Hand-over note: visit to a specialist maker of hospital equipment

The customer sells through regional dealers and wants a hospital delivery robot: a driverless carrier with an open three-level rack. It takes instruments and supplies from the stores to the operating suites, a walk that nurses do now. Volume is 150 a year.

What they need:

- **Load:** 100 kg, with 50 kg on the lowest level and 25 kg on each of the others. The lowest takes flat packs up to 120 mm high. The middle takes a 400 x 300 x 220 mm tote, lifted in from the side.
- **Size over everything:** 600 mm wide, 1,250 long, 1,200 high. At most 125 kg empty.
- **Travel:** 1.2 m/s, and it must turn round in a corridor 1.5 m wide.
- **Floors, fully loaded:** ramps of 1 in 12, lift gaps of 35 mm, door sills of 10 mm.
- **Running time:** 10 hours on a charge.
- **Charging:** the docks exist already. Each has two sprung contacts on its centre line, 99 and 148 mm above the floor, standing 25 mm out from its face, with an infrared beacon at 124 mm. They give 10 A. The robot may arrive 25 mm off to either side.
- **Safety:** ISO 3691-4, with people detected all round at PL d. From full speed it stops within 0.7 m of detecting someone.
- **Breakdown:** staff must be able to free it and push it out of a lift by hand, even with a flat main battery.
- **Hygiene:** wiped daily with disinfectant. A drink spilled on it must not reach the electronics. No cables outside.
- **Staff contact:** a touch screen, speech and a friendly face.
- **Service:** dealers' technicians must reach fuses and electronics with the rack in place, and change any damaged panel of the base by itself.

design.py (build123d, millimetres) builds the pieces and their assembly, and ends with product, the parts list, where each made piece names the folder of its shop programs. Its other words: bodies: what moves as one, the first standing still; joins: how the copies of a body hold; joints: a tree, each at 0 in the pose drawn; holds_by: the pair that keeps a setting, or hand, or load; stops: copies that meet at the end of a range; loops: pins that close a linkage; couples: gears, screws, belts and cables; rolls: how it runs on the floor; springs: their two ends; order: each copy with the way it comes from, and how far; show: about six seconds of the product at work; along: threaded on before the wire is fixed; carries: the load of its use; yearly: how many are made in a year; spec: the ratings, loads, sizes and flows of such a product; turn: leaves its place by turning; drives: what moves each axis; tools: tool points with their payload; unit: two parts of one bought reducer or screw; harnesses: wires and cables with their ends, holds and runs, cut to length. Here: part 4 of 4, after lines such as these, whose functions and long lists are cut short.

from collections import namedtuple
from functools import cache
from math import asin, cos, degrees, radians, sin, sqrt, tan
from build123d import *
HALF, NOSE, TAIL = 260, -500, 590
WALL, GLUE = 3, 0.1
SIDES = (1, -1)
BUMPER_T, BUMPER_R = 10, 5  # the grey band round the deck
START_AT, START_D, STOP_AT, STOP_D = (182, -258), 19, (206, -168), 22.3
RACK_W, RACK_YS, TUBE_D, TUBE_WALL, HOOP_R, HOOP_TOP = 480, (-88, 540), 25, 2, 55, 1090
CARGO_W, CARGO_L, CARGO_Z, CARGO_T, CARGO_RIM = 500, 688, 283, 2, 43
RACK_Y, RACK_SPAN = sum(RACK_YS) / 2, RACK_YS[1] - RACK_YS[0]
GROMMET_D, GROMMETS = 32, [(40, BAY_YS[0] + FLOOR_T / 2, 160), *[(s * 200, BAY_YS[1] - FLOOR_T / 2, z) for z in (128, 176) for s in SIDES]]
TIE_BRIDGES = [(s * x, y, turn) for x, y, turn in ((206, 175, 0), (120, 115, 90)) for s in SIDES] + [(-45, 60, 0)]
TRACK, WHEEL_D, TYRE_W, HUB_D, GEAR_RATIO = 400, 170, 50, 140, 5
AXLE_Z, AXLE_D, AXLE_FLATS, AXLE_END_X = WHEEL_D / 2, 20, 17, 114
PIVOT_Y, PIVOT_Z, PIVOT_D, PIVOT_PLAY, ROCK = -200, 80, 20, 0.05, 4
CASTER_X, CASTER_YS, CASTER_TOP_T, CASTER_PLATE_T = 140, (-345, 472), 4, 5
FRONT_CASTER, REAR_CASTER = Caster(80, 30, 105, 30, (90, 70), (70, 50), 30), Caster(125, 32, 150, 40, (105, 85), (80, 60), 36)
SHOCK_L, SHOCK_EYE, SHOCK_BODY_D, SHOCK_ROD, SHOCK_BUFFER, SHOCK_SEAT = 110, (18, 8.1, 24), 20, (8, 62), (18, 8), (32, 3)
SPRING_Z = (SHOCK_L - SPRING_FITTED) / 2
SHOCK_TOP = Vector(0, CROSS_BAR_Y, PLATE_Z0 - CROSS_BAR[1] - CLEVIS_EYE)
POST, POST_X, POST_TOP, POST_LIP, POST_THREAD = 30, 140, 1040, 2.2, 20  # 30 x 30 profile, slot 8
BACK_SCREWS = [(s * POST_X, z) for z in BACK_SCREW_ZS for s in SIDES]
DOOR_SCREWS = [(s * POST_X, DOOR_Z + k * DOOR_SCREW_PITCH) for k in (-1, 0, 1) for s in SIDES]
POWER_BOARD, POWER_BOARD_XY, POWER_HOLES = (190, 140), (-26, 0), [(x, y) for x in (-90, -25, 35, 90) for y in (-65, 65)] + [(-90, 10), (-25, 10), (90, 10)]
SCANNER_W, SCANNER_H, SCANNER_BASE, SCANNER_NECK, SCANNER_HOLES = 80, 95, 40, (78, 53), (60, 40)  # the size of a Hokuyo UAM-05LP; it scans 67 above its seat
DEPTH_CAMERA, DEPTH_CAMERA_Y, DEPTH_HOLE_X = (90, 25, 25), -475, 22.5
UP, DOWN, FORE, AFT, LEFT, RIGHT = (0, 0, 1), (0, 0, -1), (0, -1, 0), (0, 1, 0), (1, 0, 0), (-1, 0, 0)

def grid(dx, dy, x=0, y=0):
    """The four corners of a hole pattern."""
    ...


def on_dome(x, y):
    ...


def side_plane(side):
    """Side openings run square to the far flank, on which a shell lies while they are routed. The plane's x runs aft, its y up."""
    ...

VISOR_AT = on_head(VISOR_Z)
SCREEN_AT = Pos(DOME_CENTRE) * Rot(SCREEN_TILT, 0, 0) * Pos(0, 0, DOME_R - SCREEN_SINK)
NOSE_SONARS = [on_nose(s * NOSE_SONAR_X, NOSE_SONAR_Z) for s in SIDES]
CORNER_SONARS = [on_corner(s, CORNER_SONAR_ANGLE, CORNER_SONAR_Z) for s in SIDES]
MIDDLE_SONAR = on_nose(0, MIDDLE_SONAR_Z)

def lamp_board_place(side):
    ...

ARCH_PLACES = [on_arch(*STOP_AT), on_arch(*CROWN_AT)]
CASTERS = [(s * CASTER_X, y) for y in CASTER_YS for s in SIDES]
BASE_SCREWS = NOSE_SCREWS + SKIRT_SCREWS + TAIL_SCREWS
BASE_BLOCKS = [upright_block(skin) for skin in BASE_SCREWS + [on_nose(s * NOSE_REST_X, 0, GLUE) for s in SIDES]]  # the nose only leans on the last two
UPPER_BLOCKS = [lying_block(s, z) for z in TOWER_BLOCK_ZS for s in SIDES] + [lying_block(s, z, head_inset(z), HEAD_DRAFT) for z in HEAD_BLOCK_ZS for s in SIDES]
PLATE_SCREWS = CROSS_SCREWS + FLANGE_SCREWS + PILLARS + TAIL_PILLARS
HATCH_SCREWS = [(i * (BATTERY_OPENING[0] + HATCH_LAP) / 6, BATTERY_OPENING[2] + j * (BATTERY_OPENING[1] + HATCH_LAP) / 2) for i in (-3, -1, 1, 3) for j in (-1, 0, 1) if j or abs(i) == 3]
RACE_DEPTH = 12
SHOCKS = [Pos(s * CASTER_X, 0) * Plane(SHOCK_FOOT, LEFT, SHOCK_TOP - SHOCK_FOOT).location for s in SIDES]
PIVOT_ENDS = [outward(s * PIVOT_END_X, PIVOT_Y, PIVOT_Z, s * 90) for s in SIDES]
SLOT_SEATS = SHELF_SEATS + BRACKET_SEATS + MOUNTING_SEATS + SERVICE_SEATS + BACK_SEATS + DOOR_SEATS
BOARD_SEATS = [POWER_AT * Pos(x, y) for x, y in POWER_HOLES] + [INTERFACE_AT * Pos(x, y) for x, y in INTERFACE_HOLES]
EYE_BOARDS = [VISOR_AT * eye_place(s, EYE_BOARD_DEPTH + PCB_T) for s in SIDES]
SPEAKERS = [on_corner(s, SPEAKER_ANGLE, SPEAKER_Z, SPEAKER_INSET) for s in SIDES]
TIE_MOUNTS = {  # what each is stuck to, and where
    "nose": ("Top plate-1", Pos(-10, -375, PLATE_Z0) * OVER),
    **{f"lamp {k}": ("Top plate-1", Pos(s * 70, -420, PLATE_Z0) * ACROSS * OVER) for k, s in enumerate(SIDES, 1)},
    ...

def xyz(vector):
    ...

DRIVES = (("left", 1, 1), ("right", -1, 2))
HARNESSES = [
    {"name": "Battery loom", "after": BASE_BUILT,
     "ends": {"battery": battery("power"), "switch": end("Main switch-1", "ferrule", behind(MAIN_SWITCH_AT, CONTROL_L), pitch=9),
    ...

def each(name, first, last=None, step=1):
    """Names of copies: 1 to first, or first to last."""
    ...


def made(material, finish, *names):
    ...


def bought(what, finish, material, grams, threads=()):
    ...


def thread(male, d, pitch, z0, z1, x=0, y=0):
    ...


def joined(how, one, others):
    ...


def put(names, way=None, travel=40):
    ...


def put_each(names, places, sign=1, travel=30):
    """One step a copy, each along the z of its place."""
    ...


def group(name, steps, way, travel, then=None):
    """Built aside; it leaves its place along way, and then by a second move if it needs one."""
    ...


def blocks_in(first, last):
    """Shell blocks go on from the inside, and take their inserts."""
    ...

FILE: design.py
def mounts_on(copy):
    return [put(f"Tie mount-{k}", tuple(Plane(place).z_dir), 15) for k, (carrier, place) in enumerate(TIE_MOUNTS.values(), 1) if carrier == copy]


def hub_fixed(k):
    return [f"Hub {part}-{k}" for part in ("axle", "stator", "brake", "encoder", "planets")] + each("Hub bearing", 2 * k - 1, 2 * k)


def rocker(k):
    return group(f"rocker {k}", [
        put(f"Wheel carrier-{k}"),
        put(f"Guide bush-{2 * k - 1}", LEFT),
        put(f"Guide bush-{2 * k}", RIGHT),
        put([f"Front caster plate-{k}", f"Shock bracket-{k}"], UP),
        put(each("Arm screw", 4 * k - 3, 4 * k) + each("Shock bracket screw", 2 * k - 1, 2 * k), UP),
    ], FORE, 320)


def along_shock(k, distance):
    return xyz(Plane(SHOCKS[k - 1]).offset(distance).origin)


def shock(k):
    return [f"Shock {part}-{k}" for part in ("rod", "body", "spring")]


def caster_part(part, k):
    return f"Caster {part}-{k}" if k < 3 else f"Rear caster {part}-{k - 2}"


HUB = "hub servo motor 24 V 250 W with 5:1 planetary gearbox, spring brake, Hall sensors and 1024-line encoder, 170 x 50 PU tyre, IP65"
CASTER = "swivel plate castor 80 x 30 PU, 100 kg, sealed ball bearings, thread guards"
BIG_CASTER = "swivel plate castor 125 x 32 PU, 150 kg, sealed ball bearings, thread guards"
SHOCK = "oil-damped coil-over shock absorber, 110 between eyes 8 x 24, stroke 20, spring 25 N/mm, damping 20 N s/mm, rubber buffer"
ROUTER_UNIT = "dual-band wireless router 12 V 6 W with four LAN ports and two aerials"
STEEL, SHEET_ALU, BAR_ALU = "mild steel S235", "aluminium 5052-H32", "aluminium 6061-T6"
WHITE, GREY, BLACK = "#f1f1ee plastic", "#85898d plastic", "#141416 plastic"
FACE_IN = tuple(-Plane(VISOR_AT).z_dir)
SLOT_NUT_LEVELS = [round(seat.position.Z) for seat in SLOT_SEATS]
(POWER_STANDOFFS, INTERFACE_STANDOFFS), (POWER_SCREWS, INTERFACE_SCREWS) = ((each(name, len(POWER_HOLES)), each(name, len(POWER_HOLES) + 1, len(BOARD_SEATS))) for name in ("Standoff", "Board screw"))

product = {
    "name": "Hospital delivery robot",
    "yearly": 150,
    "pieces": {
        **made(STEEL, "dark grey paint", "Floor pan", "Frame side", "Wheel wall", "Cross wall", "Nose beam", "Front caster plate", "Rear caster plate", "Battery tray", "Tie bridge", "Battery strap", "Service panel", "Cross bar",
               "Pivot tube", "Shock bracket", "Shock hanger"),
        **made(STEEL, "#f1f1ee paint", "Cargo deck", "Rack sill", "Rack foot", "Rack hoop", "End rail", "Tray"),
        **made(STEEL, "zinc steel", "Pivot washer"),
        **made("steel DC01", "#f1f1ee paint", "Side guard"),
        **made(SHEET_ALU, "aluminium", "Top plate", "Hatch", "Shelf", "Mounting plate", "Shell bracket", "Tower brace", "Scanner pad"),
        **made(SHEET_ALU, "#85898d paint", "Service door"),
        **made(BAR_ALU, "aluminium", "Wheel carrier", "Axle cap", "Pillar", "Tail pillar", "Skirt block"),
        **made("aluminium 6063-T6", "aluminium", "Tower post"),
        **made("hardened shaft steel", "steel", "Pivot shaft"),
        **made("rubber NR", "black rubber", "Bump stop"),
        **made("rubber EPDM", "black rubber", "Hatch gasket", "Scanner seal"),
        **made("rubber EPDM", "#dcdcd8 rubber", "Cargo mat"),
        **made("foam", "black rubber", "Battery pad", "Door gasket", "Window gasket"),
        **made("brass C360", "brass", "Charging bar"),
        **made("ABS", WHITE, "Nose shell", "Left skirt", "Right skirt", "Tail shell", "Tower front", "Head cap", "Shell block"),
        **made("ABS", GREY, "Deck cover", "Tower back", "Back rail", "Neck band"),
        **made("ABS", "#9a9c98 plastic", "Left insert", "Right insert"),
        **made("acrylic", BLACK, "Visor", "Chest window"),
        **made("acrylic", "#f4f4ff plastic", "Eye ring"),
        **made("PA12", BLACK, "Left lamp housing", "Right lamp housing", "Visor carrier", "Speaker mount"),
        **made("PA12", "#b9bcc0 plastic", "Slot liner", "Contact block"),
        **made("resin", "#f07a1e plastic", "Left lamp lens", "Right lamp lens"),
        **made("FR4", "green", "Power board", "Interface board", "Lamp board", "Eye board"),
        "Hub axle": bought(HUB, "steel", "steel", 220),
        "Hub stator": bought(HUB, "copper", "steel", 1000),
        "Hub brake": bought(HUB, "blackened steel", "steel", 380),
        "Hub encoder": bought(HUB, "black plastic", "plastic", 30),
        "Hub planets": bought(HUB, "steel", "steel", 370),
        "Hub rotor": bought(HUB, "steel", "steel", 520),
        "Hub bearing": bought(HUB, "steel", "steel", 20),
        "Hub shell": bought(HUB, "aluminium", "aluminium", 850),
        "Tyre": bought(HUB, "dark grey rubber", "polyurethane", 420),
        "Caster top": bought(CASTER, "zinc steel", "steel", 300),
        "Caster fork": bought(CASTER, "zinc steel", "steel", 290),
        "Caster wheel": bought(CASTER, "dark grey plastic", "polyurethane", 210),
        "Rear caster top": bought(BIG_CASTER, "zinc steel", "steel", 380),
        "Rear caster fork": bought(BIG_CASTER, "zinc steel", "steel", 400),
        "Rear caster wheel": bought(BIG_CASTER, "dark grey plastic", "polyurethane", 370),
        "Shock rod": bought(SHOCK, "steel", "steel", 70),
        "Shock body": bought(SHOCK, "black paint", "aluminium", 80),
        "Shock spring": bought(SHOCK, "#c0281e paint", "spring steel", 65),
        "Seam seal": bought("self-adhesive EPDM sponge sealing profile 14 x 13.5, 2.2 m long", "#85898d rubber", "foam", 150),
        "Tower kerb": bought("self-adhesive EPDM lip seal profile 11.5 x 10, 1.5 m long, bonded into a ring", "#85898d rubber", "rubber EPDM", 150),
        "Crown cap": bought("domed blanking cap 22 mm, IP65", "#d4d4d2 plastic", "plastic", 8, [thread(True, 22, 1, 0, -14)]),
        "Guide bush": bought("PTFE-lined wrapped flanged bush 20 x 23 x 21.5, ISO 3547", "steel", "steel", 18),
        "Battery": bought("LiFePO4 battery pack 25.6 V 50 Ah, IP65, with two handles, protection board (BMS), thermistor, terminated CAN, and 50 A fuse under a sealed cap in the end with the power socket", "#27415f paint", "steel", 13000),
        "Reserve battery": bought("NiMH reserve battery 24 V 0.8 Ah with its own charger and 2 A fuse", "#27415f plastic", "plastic", 330),
        "Servo driver": bought("two-channel servo driver 24 V, 2 x 20 A, with safe torque off (STO), quick stop, ready and brake outputs, braking resistor and terminated CAN", "black paint", "aluminium", 450),
        "Safety controller": bought("safety controller 24 V 6 W, PL d: five two-channel inputs, two encoder inputs with loop-through for safe speed and direction, "
                                    "safe outputs for two relays, brake, STO and field selection, relay monitoring, reset input, CAN", "#e8c21c plastic", "plastic", 350),
        "Converter": bought("DC-DC converter 24 V to 12 V 100 W", "aluminium", "aluminium", 320),
        "Computer": bought("fanless computer 12 V 30 W with audio amplifier", "#3a3d42 paint", "aluminium", 1200),
        "Router": bought(ROUTER_UNIT, "#3a3d42 paint", "steel", 280),
        "Aerial": bought(ROUTER_UNIT, "black plastic", "plastic", 10),
        "Laser scanner": bought("safety laser scanner 80 x 80 x 95, 270 degrees, PL d, IP65, 5 m protective field, field sets switched by three input pairs, two stop outputs (OSSD), 24 V 6 W, Ethernet",
                                BLACK, "aluminium", 500, [thread(False, 4, 0.7, 0, 9, x, y) for x, y in grid(*SCANNER_HOLES)]),
        "Depth camera": bought("depth camera, USB, 5 V 2 W", "aluminium", "aluminium", 75, [thread(False, 3, 0.5, 0, 8, s * DEPTH_HOLE_X) for s in SIDES]),
        "Visor camera": bought("two-lens face camera module, USB, 5 V 1 W", "#2c2a48 plastic", "plastic", 14),
        "Touch screen": bought("10.1 inch touch screen with bonding gasket, USB-C, 5 V 6 W", "#6fa3bd plastic", "glass", 380),
        "Sonar": bought("ultrasonic sensor 12 mm, 5 V, RS485", "#d4d4d2 plastic", "plastic", 6),
        "Middle sonar": bought("ultrasonic sensor 12 mm, black, 5 V, RS485", BLACK, "plastic", 6),
        "Microphone": bought("panel microphone 12 mm", BLACK, "plastic", 4),
        "Dock receiver": bought("infrared docking sensor with three lenses, 5 V, RS485", "#33343c plastic", "plastic", 15),
        "Speaker": bought("speaker 57 mm, 8 ohm 3 W", "black plastic", "steel", 60),
        "Bumper": bought("safety edge 10 x 14, 2.9 m long, two normally closed channels, 24 V 1 A", "#85898d rubber", "rubber EPDM", 380),
        "Stop button": bought("emergency stop button 22 mm, 40 mm mushroom, two normally closed contacts, 24 V 3 A", "#c0281e plastic", "plastic", 45, [thread(True, 22, 1, 0, -14)]),
        "Start button": bought("lit push button 19 mm, 12 V 2 A", "#8fe0c0 plastic", "stainless steel", 20, [thread(True, START_D, 1, -WALL, -14)]),
        "Main switch": bought("rotary battery switch 22 mm, 32 V 50 A, IP65", "#85898d plastic", "plastic", 70, [thread(True, 22, 1, 0, -14)]),
        "Release button": bought("momentary push button 22 mm, 24 V 3 A", "black plastic", "plastic", 25, [thread(True, 22, 1, 0, -14)]),
        "Reset button": bought("momentary push button 22 mm, flush, 24 V 3 A", "#2458b3 plastic", "plastic", 25, [thread(True, 22, 1, 0, -14)]),
        "Charge socket": bought("two-pole charging socket 22 mm, 32 V 15 A", "black plastic", "plastic", 25, [thread(True, 22, 1, 0, -14)]),
        "Panel nut": bought("panel nut M22 x 1", "steel", "brass", 5, [thread(False, 22, 1, 0, 4)]),
        "Start button nut": bought("panel nut M19 x 1", "steel", "brass", 3, [thread(False, START_D, 1, 0, 3)]),
        "Slot nut": bought("T-slot nut M5, slot 8, with spring ball", "zinc steel", "steel", 6, [thread(False, 5, 0.8, -0.6, -7)]),
        "Rack nut": bought("self-clinching nut M8", "zinc steel", "steel", 4, [thread(False, 8, 1.25, 5.5, -0.9)]),
        "Head rest": bought("conical rubber buffer 25 x 20 with stud M8 x 16", "black rubber", "rubber NR", 20, [thread(True, 8, 1.25, 0, -16)]),
        "Tie mount": bought("self-adhesive cable tie mount 19 x 19", "white plastic", "plastic", 1),
        "Grommet": bought("rubber grommet 32 x 24 for a 4 mm wall", "black rubber", "rubber EPDM", 5),
        "Side screw": {"bought": "ISO7380 M4x10", "finish": "#f1f1ee paint"},
        **{name: {"bought": size} for name, size in {
            "Pillar screw": "ISO7380 M6x16", "Caster bolt": "ISO7380 M8x25", "Caster nut": "ISO7040 M8", "Rear caster bolt": "ISO7380 M8x20",
            "Shock bolt": "ISO7380 M8x45", "Shock nut": "ISO7040 M8", "Shock bracket screw": "ISO7380 M6x16", "Back screw": "ISO7380 M5x22", "Front scanner screw": "ISO4762 M4x10",
            "Set screw": "ISO4026 M6x8", "Pivot screw": "ISO10642 M5x16", "Arm screw": "ISO4762 M6x20",
            "Cap screw": "ISO4762 M6x25", "Floor screw": "ISO4762 M4x6", "Flange nut": "CLINCH M6", "Unit screw": "ISO4762 M4x8",
            "Shelf nut": "CLINCH M4", "Standoff": "STANDOFF M3x12", "Board screw": "ISO4762 M3x8", "Hatch screw": "ISO7380 M5x16", "Door screw": "ISO7380 M5x25",
            "Contact block screw": "ISO4762 M5x12", "Bar screw": "ISO4762 M4x12", "Rear scanner screw": "ISO4762 M4x16", "Sensor screw": "ISO4762 M3x8",
            "Plate screw": "ISO10642 M6x16", "Post screw": "ISO4762 M8x20", "Slot screw": "ISO7380 M5x10", "Threaded insert": "INSERT M4x8",
            "Skirt screw": "ISO10642 M4x12", "Shell screw": "ISO4762 M4x12", "Bracket screw": "ISO7380 M5x12", "Cover screw": "ISO7380 M5x8", "Lamp screw": "TAPPING 2.9x9.5",
            "Visor screw": "TAPPING 2.9x9.5", "Terminal screw": "ISO4762 M4x6", "Rack bolt": "ISO7380 M8x90", "Foot seal": "ORING 18x2.5",
        }.items()},
    },
    "bodies": {
        "chassis": ["Floor pan-1"],
        **{f"{side} carrier": [*[f"{name}-{k}" for name in ("Wheel carrier", "Axle cap", "Front caster plate", "Caster top", "Shock bracket")], *hub_fixed(k),
                               *each("Guide bush", 2 * k - 1, 2 * k), *each("Shock bracket screw", 2 * k - 1, 2 * k), f"Shock bolt-{2 * k - 1}", f"Shock nut-{2 * k - 1}",
                               *[copy for name in ("Cap screw", "Arm screw", "Caster bolt", "Caster nut") for copy in each(name, 4 * k - 3, 4 * k)]] for side, s, k in DRIVES},
        **{f"{side} shock {part}": [f"Shock {part}-{k}"] for side, s, k in DRIVES for part in ("body", "rod")},
        **{f"{side} wheel": [f"Hub shell-{k}", f"Tyre-{k}"] for side, s, k in DRIVES},
        **{f"{side} rotor": [f"Hub rotor-{k}"] for side, s, k in DRIVES},
        **{f"fork {k}": [caster_part("fork", k)] for k in range(1, 5)},
        **{f"caster {k}": [caster_part("wheel", k)] for k in range(1, 5)},
    },
    "joins": [
        # MIG fillets on the frame, TIG on the rack
        *joined("weld", "Floor pan-1", [*each("Frame side", 2), *each("Wheel wall", 2), "Cross wall-1", "Nose beam-1", "Rear caster plate-1", "Battery tray-1", *each("Tie bridge", len(TIE_BRIDGES))]),
        *[join for wall in each("Frame side", 2) + each("Wheel wall", 2) for join in joined("weld", wall, ["Cross wall-1", "Cross bar-1"])],
        *joined("weld", "Rear caster plate-1", each("Frame side", 2)),
        *joined("weld", "Pivot tube-1", each("Wheel wall", 2)),
        *joined("weld", "Cross bar-1", each("Shock hanger", 2)),
        *joined("weld", "Cargo deck-1", each("Rack sill", 2) + each("Rack hoop", 2)),
        *[join for k in (1, 2) for join in joined("weld", f"Rack hoop-{k}", each("Tray", 2) + each("Side guard", 4) + each("End rail", k, 4, 2))],
        *[join for k in (1, 2) for join in joined("weld", f"Rack sill-{k}", each("Rack foot", 2 * k - 1, 2 * k))],
        # Self-clinching: the sheet flows into a knurl and an undercut, which are not drawn
        *joined("press", "Floor pan-1", each("Flange nut", 8)),
        *joined("press", "Shelf-1", INTERFACE_STANDOFFS),
        *joined("press", "Shelf-2", each("Shelf nut", 4)),
        *joined("press", "Shelf-3", each("Shelf nut", 5, 8)),
        *joined("press", "Mounting plate-1", each("Shelf nut", 9, 20)),
        *joined("press", "Mounting plate-2", each("Shelf nut", 21, 24) + POWER_STANDOFFS),
        *joined("press", "Top plate-1", each("Rack nut", 4)),
        # Plain interference: bushes in H7 bores
        *[join for k in (1, 2) for join in joined("press", f"Wheel carrier-{k}", each("Guide bush", 2 * k - 1, 2 * k))],
        # Knurled inserts, drawn at the size of their holes and melted in with a hot tip
        *[[f"Threaded insert-{k}", f"Shell block-{k}", "press"] for k in range(1, len(UPPER_BLOCKS) + 1)],
        # Acrylic adhesive on the shells; screen, tie mounts, bumper, seals, mat and pads stick by their own adhesive backs
        *joined("glue", "Nose shell-1", ["Left lamp housing-1", "Right lamp housing-1", *each("Sonar", 2)]),
        *joined("glue", "Left skirt-1", each("Sonar", 5, 6)),
        *joined("glue", "Right skirt-1", each("Sonar", 7, 8)),
        *joined("glue", "Tower front-1", [*each("Shell block", 4), "Left insert-1", "Right insert-1", "Neck band-1", *each("Slot liner", 2), "Chest window-1", *each("Sonar", 3, 4), "Middle sonar-1"]),
        *joined("glue", "Head cap-1", [*each("Shell block", 5, 8), "Visor carrier-1", "Touch screen-1", "Microphone-1"]),

        *joined("glue", "Floor pan-1", each("Bump stop", 2)),
        *joined("glue", "Visor carrier-1", ["Visor-1", *each("Eye ring", 2)]),
        *[join for side, s, k in DRIVES for join in joined("glue", f"Speaker mount-{k}", [f"{side.title()} insert-1", f"Speaker-{k}"])],
        *[[f"{side} lamp lens-1", f"{side} lamp housing-1", "glue"] for side in ("Left", "Right")],
        *[[f"Tie mount-{k}", carrier, "glue"] for k, (carrier, _) in enumerate(TIE_MOUNTS.values(), 1)],
        ["Dock receiver-1", "Contact block-1", "glue"],
        *joined("glue", "Deck cover-1", ["Bumper-1", "Tower kerb-1", *each("Scanner seal", 2)]),
        *joined("glue", "Tower back-1", ["Seam seal-1", *each("Back rail", 2)]),
        ["Door gasket-1", "Service door-1", "glue"],
        ["Window gasket-1", "Service panel-1", "glue"],
        ["Cargo mat-1", "Cargo deck-1", "glue"],
        ["Battery pad-1", "Battery strap-1", "glue"],
    ],
    "joints": [
        *[joint for side, s, k in DRIVES for joint in (
            {"name": f"{side} suspension", "type": "hinge", "on": "chassis", "moves": f"{side} carrier", "at": [s * CASTER_X, PIVOT_Y, PIVOT_Z], "axis": LEFT, "range": [-ROCK, ROCK], "holds_by": "load"},
            {"name": f"{side} shock swing", "type": "hinge", "on": "chassis", "moves": f"{side} shock body", "at": [s * CASTER_X, SHOCK_TOP.Y, SHOCK_TOP.Z], "axis": LEFT},
            {"name": f"{side} shock stroke", "type": "slide", "on": f"{side} shock body", "moves": f"{side} shock rod", "at": along_shock(k, SHOCK_L / 2), "axis": tuple(Plane(SHOCKS[k - 1]).z_dir)},
            {"name": f"{side} wheel", "type": "hinge", "on": f"{side} carrier", "moves": f"{side} wheel", "at": [s * TRACK / 2, 0, AXLE_Z], "axis": LEFT},
            {"name": f"{side} rotor", "type": "hinge", "on": f"{side} carrier", "moves": f"{side} rotor", "at": [s * TRACK / 2, 0, AXLE_Z], "axis": LEFT})],
        *[joint for k, ((x, y), caster, body) in enumerate(zip(CASTERS, (FRONT_CASTER, FRONT_CASTER, REAR_CASTER, REAR_CASTER), ("left carrier", "right carrier", "chassis", "chassis")), 1) for joint in (
            {"name": f"swivel {k}", "type": "hinge", "on": body, "moves": f"fork {k}", "at": [x, y, caster.height - RACE_DEPTH], "axis": UP},
            {"name": f"caster {k}", "type": "hinge", "on": f"fork {k}", "moves": f"caster {k}", "at": [x, y + caster.trail, caster.d / 2], "axis": LEFT})],
    ],
    "loops": [{"between": [f"{side} shock rod", f"{side} carrier"], "at": along_shock(k, 0), "axis": LEFT} for side, s, k in DRIVES],
    "springs": [{"copy": f"Shock spring-{k}", "from": [f"{side} shock rod", along_shock(k, SPRING_Z)], "to": [f"{side} shock body", along_shock(k, SHOCK_L - SPRING_Z)]} for side, s, k in DRIVES],
    "stops": [{"joint": f"{side} suspension", "at": at, "between": pair} for side, s, k in DRIVES for at, pair in ((-ROCK, [f"Wheel carrier-{k}", f"Bump stop-{k}"]), (ROCK, shock(k)[:2]))],
    # Sun 26 in ring 130 with the planet carrier fixed; the planets are drawn as one still piece
    "couples": [{"follows": f"{side} rotor", "drive": f"{side} wheel", "ratio": -GEAR_RATIO, "between": [f"Hub rotor-{k}", f"Hub shell-{k}"], "unit": True} for side, s, k in DRIVES],
    "drives": [{"joint": f"{side} wheel", "by": [f"Hub stator-{k}", f"Hub rotor-{k}"], "rated": 11, "peak": 25, "speed": 810, "brake": True} for side, s, k in DRIVES],
    "rolls": {"along": FORE, "wheels": [[f"{side} wheel", f"Tyre-{k}"] for side, s, k in DRIVES] + [[f"caster {k}", caster_part("wheel", k)] for k in range(1, 5)]},
    "tools": [{"on": "Cargo deck-1", "at": [0, RACK_Y, CARGO_Z], "payload_kg": 100}],
    "carries": [{"on": ["Cargo deck-1"], "newtons": 500}, {"on": ["Tray-1"], "newtons": 250}, {"on": ["Tray-2"], "newtons": 250}],
    "harnesses": HARNESSES,
    # Frame and rack are powder coated after their welds, and the pivot tube is reamed before that. Screws in metal take medium threadlocker.
    # Slot nuts, shelves, plates and brackets take their heights from a gauge that stands on the top plate.
    # The foot seals take silicone grease; before the rack's bolts are tightened, a plastic fork pushes each down its lead-in onto the top plate.
    "order": [
        put("Floor pan-1"),
        put(each("Flange nut", 8), DOWN),
        put(["Battery tray-1", *each("Tie bridge", len(TIE_BRIDGES))], UP, 200),
        put(each("Wheel wall", 2), UP, 200),
        put("Pivot tube-1", LEFT, 360),
        put("Cross wall-1", UP, 200),
        put("Nose beam-1", FORE),
        put("Rear caster plate-1", AFT),
        put("Frame side-1", LEFT),
        put("Frame side-2", RIGHT),
        *group("cross bar", [put("Cross bar-1"), put(each("Shock hanger", 2), DOWN)], UP, 60),
        *mounts_on("Cross wall-1"),
        put("Main switch-1", LEFT, 50),
        put("Panel nut-4", RIGHT),
        put(each("Grommet", len(GROMMETS)), FORE, 20),
        put(each("Pillar", 2) + each("Tail pillar", 2), UP, 100),
        put(each("Pillar screw", 4), DOWN),
        put(each("Bump stop", 2), UP, 170),
        *rocker(1),
        *rocker(2),
        put("Pivot shaft-1", LEFT, 420),
        put(each("Set screw", 2), UP),
        *put_each(each("Pivot washer", 2) + each("Pivot screw", 2), PIVOT_ENDS * 2),
        *[step for side, s, k in DRIVES for step in (
            {"put": shock(k), "turn": {"at": along_shock(k, SHOCK_L), "axis": LEFT, "angle": 20}, "path": [[0, 30, 0], [0, 0, 100]]},
            put(each("Shock bolt", 2 * k - 1, 2 * k), (s, 0, 0), 130),
            {"put": each("Shock nut", 2 * k - 1, 2 * k), "path": [[-s * 17, 0, 0], [0, 30, 0], [0, 0, 100]]})],
        *[put([caster_part(part, k) for part in ("top", "fork", "wheel")], DOWN, 160) for k in range(1, 5)],
        put(each("Caster bolt", 8), DOWN, 27),
        put(each("Caster nut", 8) + each("Rear caster bolt", 8), UP),
        put(each("Caster nut", 9, 16), DOWN, 13),
        *[put(hub_fixed(k) + [f"Hub rotor-{k}", f"Hub shell-{k}", f"Tyre-{k}"], DOWN, 180) for k in (1, 2)],
        put(each("Axle cap", 2), DOWN, 60),
        put(each("Cap screw", 8), DOWN),
        *group("contacts", [put("Contact block-1"), put(each("Charging bar", 2), FORE), put(each("Bar screw", 4) + each("Terminal screw", 2), AFT), put("Dock receiver-1", FORE)], UP, 120),
        put(each("Contact block screw", 2), UP),
        put(each("Scanner pad", 2), UP, 60),
        put(each("Laser scanner", 2, 3), UP, 60),
        put(each("Rear scanner screw", 8), DOWN, 18),
        put("Battery-1", UP, 180),
        *group("strap", [put("Battery strap-1"), put("Battery pad-1", DOWN)], UP, 180),
        put(each("Floor screw", 4), UP),
        *group("tower frame", [
            put("Top plate-1"),
            put(each("Rack nut", 4) + each("Skirt block", len(BASE_BLOCKS)), DOWN),
            put(each("Skirt screw", len(BASE_BLOCKS)) + each("Tower post", 4), UP),
            put(each("Post screw", 4), DOWN),
            *mounts_on("Top plate-1"),
            *mounts_on("Tower post-3"),
        ], UP, 60),
        put(each("Plate screw", len(PLATE_SCREWS)), UP),
        *group("deck", [put("Deck cover-1"), put(["Bumper-1", "Tower kerb-1"], UP), *mounts_on("Deck cover-1")], UP, 850),
        put(each("Cover screw", 4) + each("Scanner seal", 2), UP, 60),
        put("Hatch gasket-1", UP),
        put("Hatch-1", UP),
        put(each("Hatch screw", len(HATCH_SCREWS)), UP),
        *[put([f"Slot nut-{k}" for k, z in enumerate(SLOT_NUT_LEVELS, 1) if z == level], UP, POST_TOP + 15 - level) for level in sorted(set(SLOT_NUT_LEVELS))],
        *group("low shelf", [put("Shelf-1"), *mounts_on("Shelf-1"), put(INTERFACE_STANDOFFS, DOWN), put(["Interface board-1", "Laser scanner-1"], UP), put(INTERFACE_SCREWS, UP), put(each("Front scanner screw", 4), DOWN)], FORE, 400),
        put(each("Slot screw", 1, 4, 2), RIGHT, 15),
        put(each("Slot screw", 2, 4, 2), LEFT, 15),
        *group("middle shelf", [put("Shelf-2"), *mounts_on("Shelf-2"), put(each("Shelf nut", 4), DOWN), put(["Computer-1", "Depth camera-1"], UP), put(each("Unit screw", 4), UP), put(each("Sensor screw", 2), DOWN)], FORE, 300),
        *group("top shelf", [put("Shelf-3"), put(each("Shelf nut", 5, 8), DOWN), put(["Router-1", *each("Aerial", 2)], UP), put(each("Unit screw", 5, 8), UP)], FORE, 300),
        put(each("Slot screw", 5, 12, 2), RIGHT, 15),
        put(each("Slot screw", 6, 12, 2), LEFT, 15),
        *group("lower plate", [put("Mounting plate-1"), put(each("Shelf nut", 9, 20), FORE), put(["Servo driver-1", "Converter-1", "Safety controller-1"], AFT), put(each("Unit screw", 9, 20), AFT)], (0, -0.6, 0.8), 30, [0, -200, 0]),
        *group("upper plate", [put("Mounting plate-2"), put(each("Shelf nut", 21, 24) + POWER_STANDOFFS, FORE), put(["Power board-1", "Reserve battery-1"], AFT), put(each("Unit screw", 21, 24) + POWER_SCREWS, AFT)], FORE, 150),
        put(each("Slot screw", 13, 20), FORE),
        *group("service panel", [put("Service panel-1"), put(["Release button-1", "Charge socket-1", "Reset button-1", "Window gasket-1"], AFT, 50), put(each("Panel nut", 3), FORE, 50)], AFT, 100),
        put(each("Slot screw", 21, 24, 2), LEFT, 15),
        put(each("Slot screw", 22, 24, 2), RIGHT, 15),
        put(["Tower brace-1", *each("Shell bracket", 1, 6, 2)], LEFT),
        put(each("Bracket screw", 1, 16, 2), LEFT),
        put(["Tower brace-2", *each("Shell bracket", 2, 6, 2)], RIGHT),
        put(each("Bracket screw", 2, 16, 2), RIGHT),
        put(each("Head rest", 2), UP),
        *group("nose", [
            put("Nose shell-1"),
            *[step for side, s, k in DRIVES for step in group(f"{side} lamp", [
                put(f"{side.title()} lamp housing-1"),
                put(f"{side.title()} lamp lens-1", tuple(side_plane(s).z_dir * s), 30),
                *put_each([f"Lamp board-{k}", *each("Lamp screw", 2 * k - 1, 2 * k)], [lamp_board_place(s)] * 3, -1),
            ], tuple(side_plane(s).z_dir * -s), 40)],
            *put_each(each("Sonar", 2), NOSE_SONARS),
        ], FORE, 320),
        *group("left skirt", [put("Left skirt-1"), put(each("Sonar", 5, 6), LEFT)], LEFT, 50),
        *group("right skirt", [put("Right skirt-1"), put(each("Sonar", 7, 8), RIGHT)], RIGHT, 50),
        put("Tail shell-1", AFT, 200),
        *put_each(each("Side screw", len(BASE_SCREWS)), BASE_SCREWS),
        *group("tower front", [
            put("Tower front-1"),
            put(["Neck band-1", "Chest window-1", *each("Slot liner", 2)], AFT, 320),
            *put_each(["Left insert-1", "Right insert-1", *each("Speaker mount", 2), *each("Speaker", 2)], SPEAKERS * 3, -1),
            *blocks_in(1, 4),
            *put_each([*each("Sonar", 3, 4), "Middle sonar-1"], [*CORNER_SONARS, MIDDLE_SONAR]),
        ], FORE, 320),
        *put_each(each("Shell screw", 4), UPPER_BLOCKS),
        *group("head", [
            put("Head cap-1"),
            put("Visor carrier-1", AFT, 60),
            put("Visor-1", FORE),
            *put_each(each("Eye ring", 2) + each("Eye board", 2), EYE_BOARDS * 2, -1),
            put("Visor camera-1", FACE_IN),
            *put_each(each("Visor screw", 6), [place for place in (*EYE_BOARDS, VISOR_AT) for _ in range(2)], -1),
            *put_each(["Touch screen-1", "Microphone-1", "Start button-1"], [SCREEN_AT, VISOR_AT, on_dome(*START_AT)], travel=45),
            *put_each(["Start button nut-1"], [on_dome(*START_AT)], -1, 45),
            *mounts_on("Touch screen-1"),
            *blocks_in(5, 8),
        ], FORE, 320),
        *put_each(each("Shell screw", 5, 8), UPPER_BLOCKS[4:]),
        *group("rack", [
            put("Cargo deck-1"),
            put(each("Rack sill", 2), DOWN, 80),
            put(each("Rack foot", 4), DOWN),
            put("Rack hoop-1", UP),
            put(each("Tray", 2) + each("Side guard", 4), AFT, 100),
            put("Rack hoop-2", AFT, 100),
            put(each("End rail", 1, 4, 2), FORE),
            put(each("End rail", 2, 4, 2), AFT),
            put("Cargo mat-1", LEFT, 500),
            put(each("Foot seal", 4), DOWN),
        ], UP, 80, [0, 800, 0]),
        put(each("Rack bolt", 4), UP, 100),
        *group("tower back", [
            put("Tower back-1"),
            put(each("Back rail", 2), FORE, 100),
            *put_each(["Stop button-1", "Crown cap-1"], ARCH_PLACES, 1, 45),
            *put_each(each("Panel nut", 5, 6), ARCH_PLACES, -1, 45),
            put("Seam seal-1", FORE),
        ], AFT, 5, [0, 0, 900]),
        put(each("Back screw", len(BACK_SCREWS)), AFT),
        *group("door", [put("Service door-1"), put("Door gasket-1", FORE)], AFT, 4, [430, 0, 0]),
        put(each("Door screw", len(DOOR_SCREWS)), AFT),
    ],
    "show": [
        {"light": True, "seconds": 0.5},
        {"move": {"roll": 900}, "seconds": 2.5},
        {"move": {"roll": 800, **{f"swivel {k}": 180 for k in range(1, 5)}}, "seconds": 1},
        {"move": {"roll": 0}, "seconds": 2},
    ],
    "spec": {"size": [2 * (HALF + BUMPER_T), TAIL - NOSE + 2 * BUMPER_T, HOOP_TOP], "grams": 112000, "volts": 25.6, "watts": 120, "run_hours": 10},
}
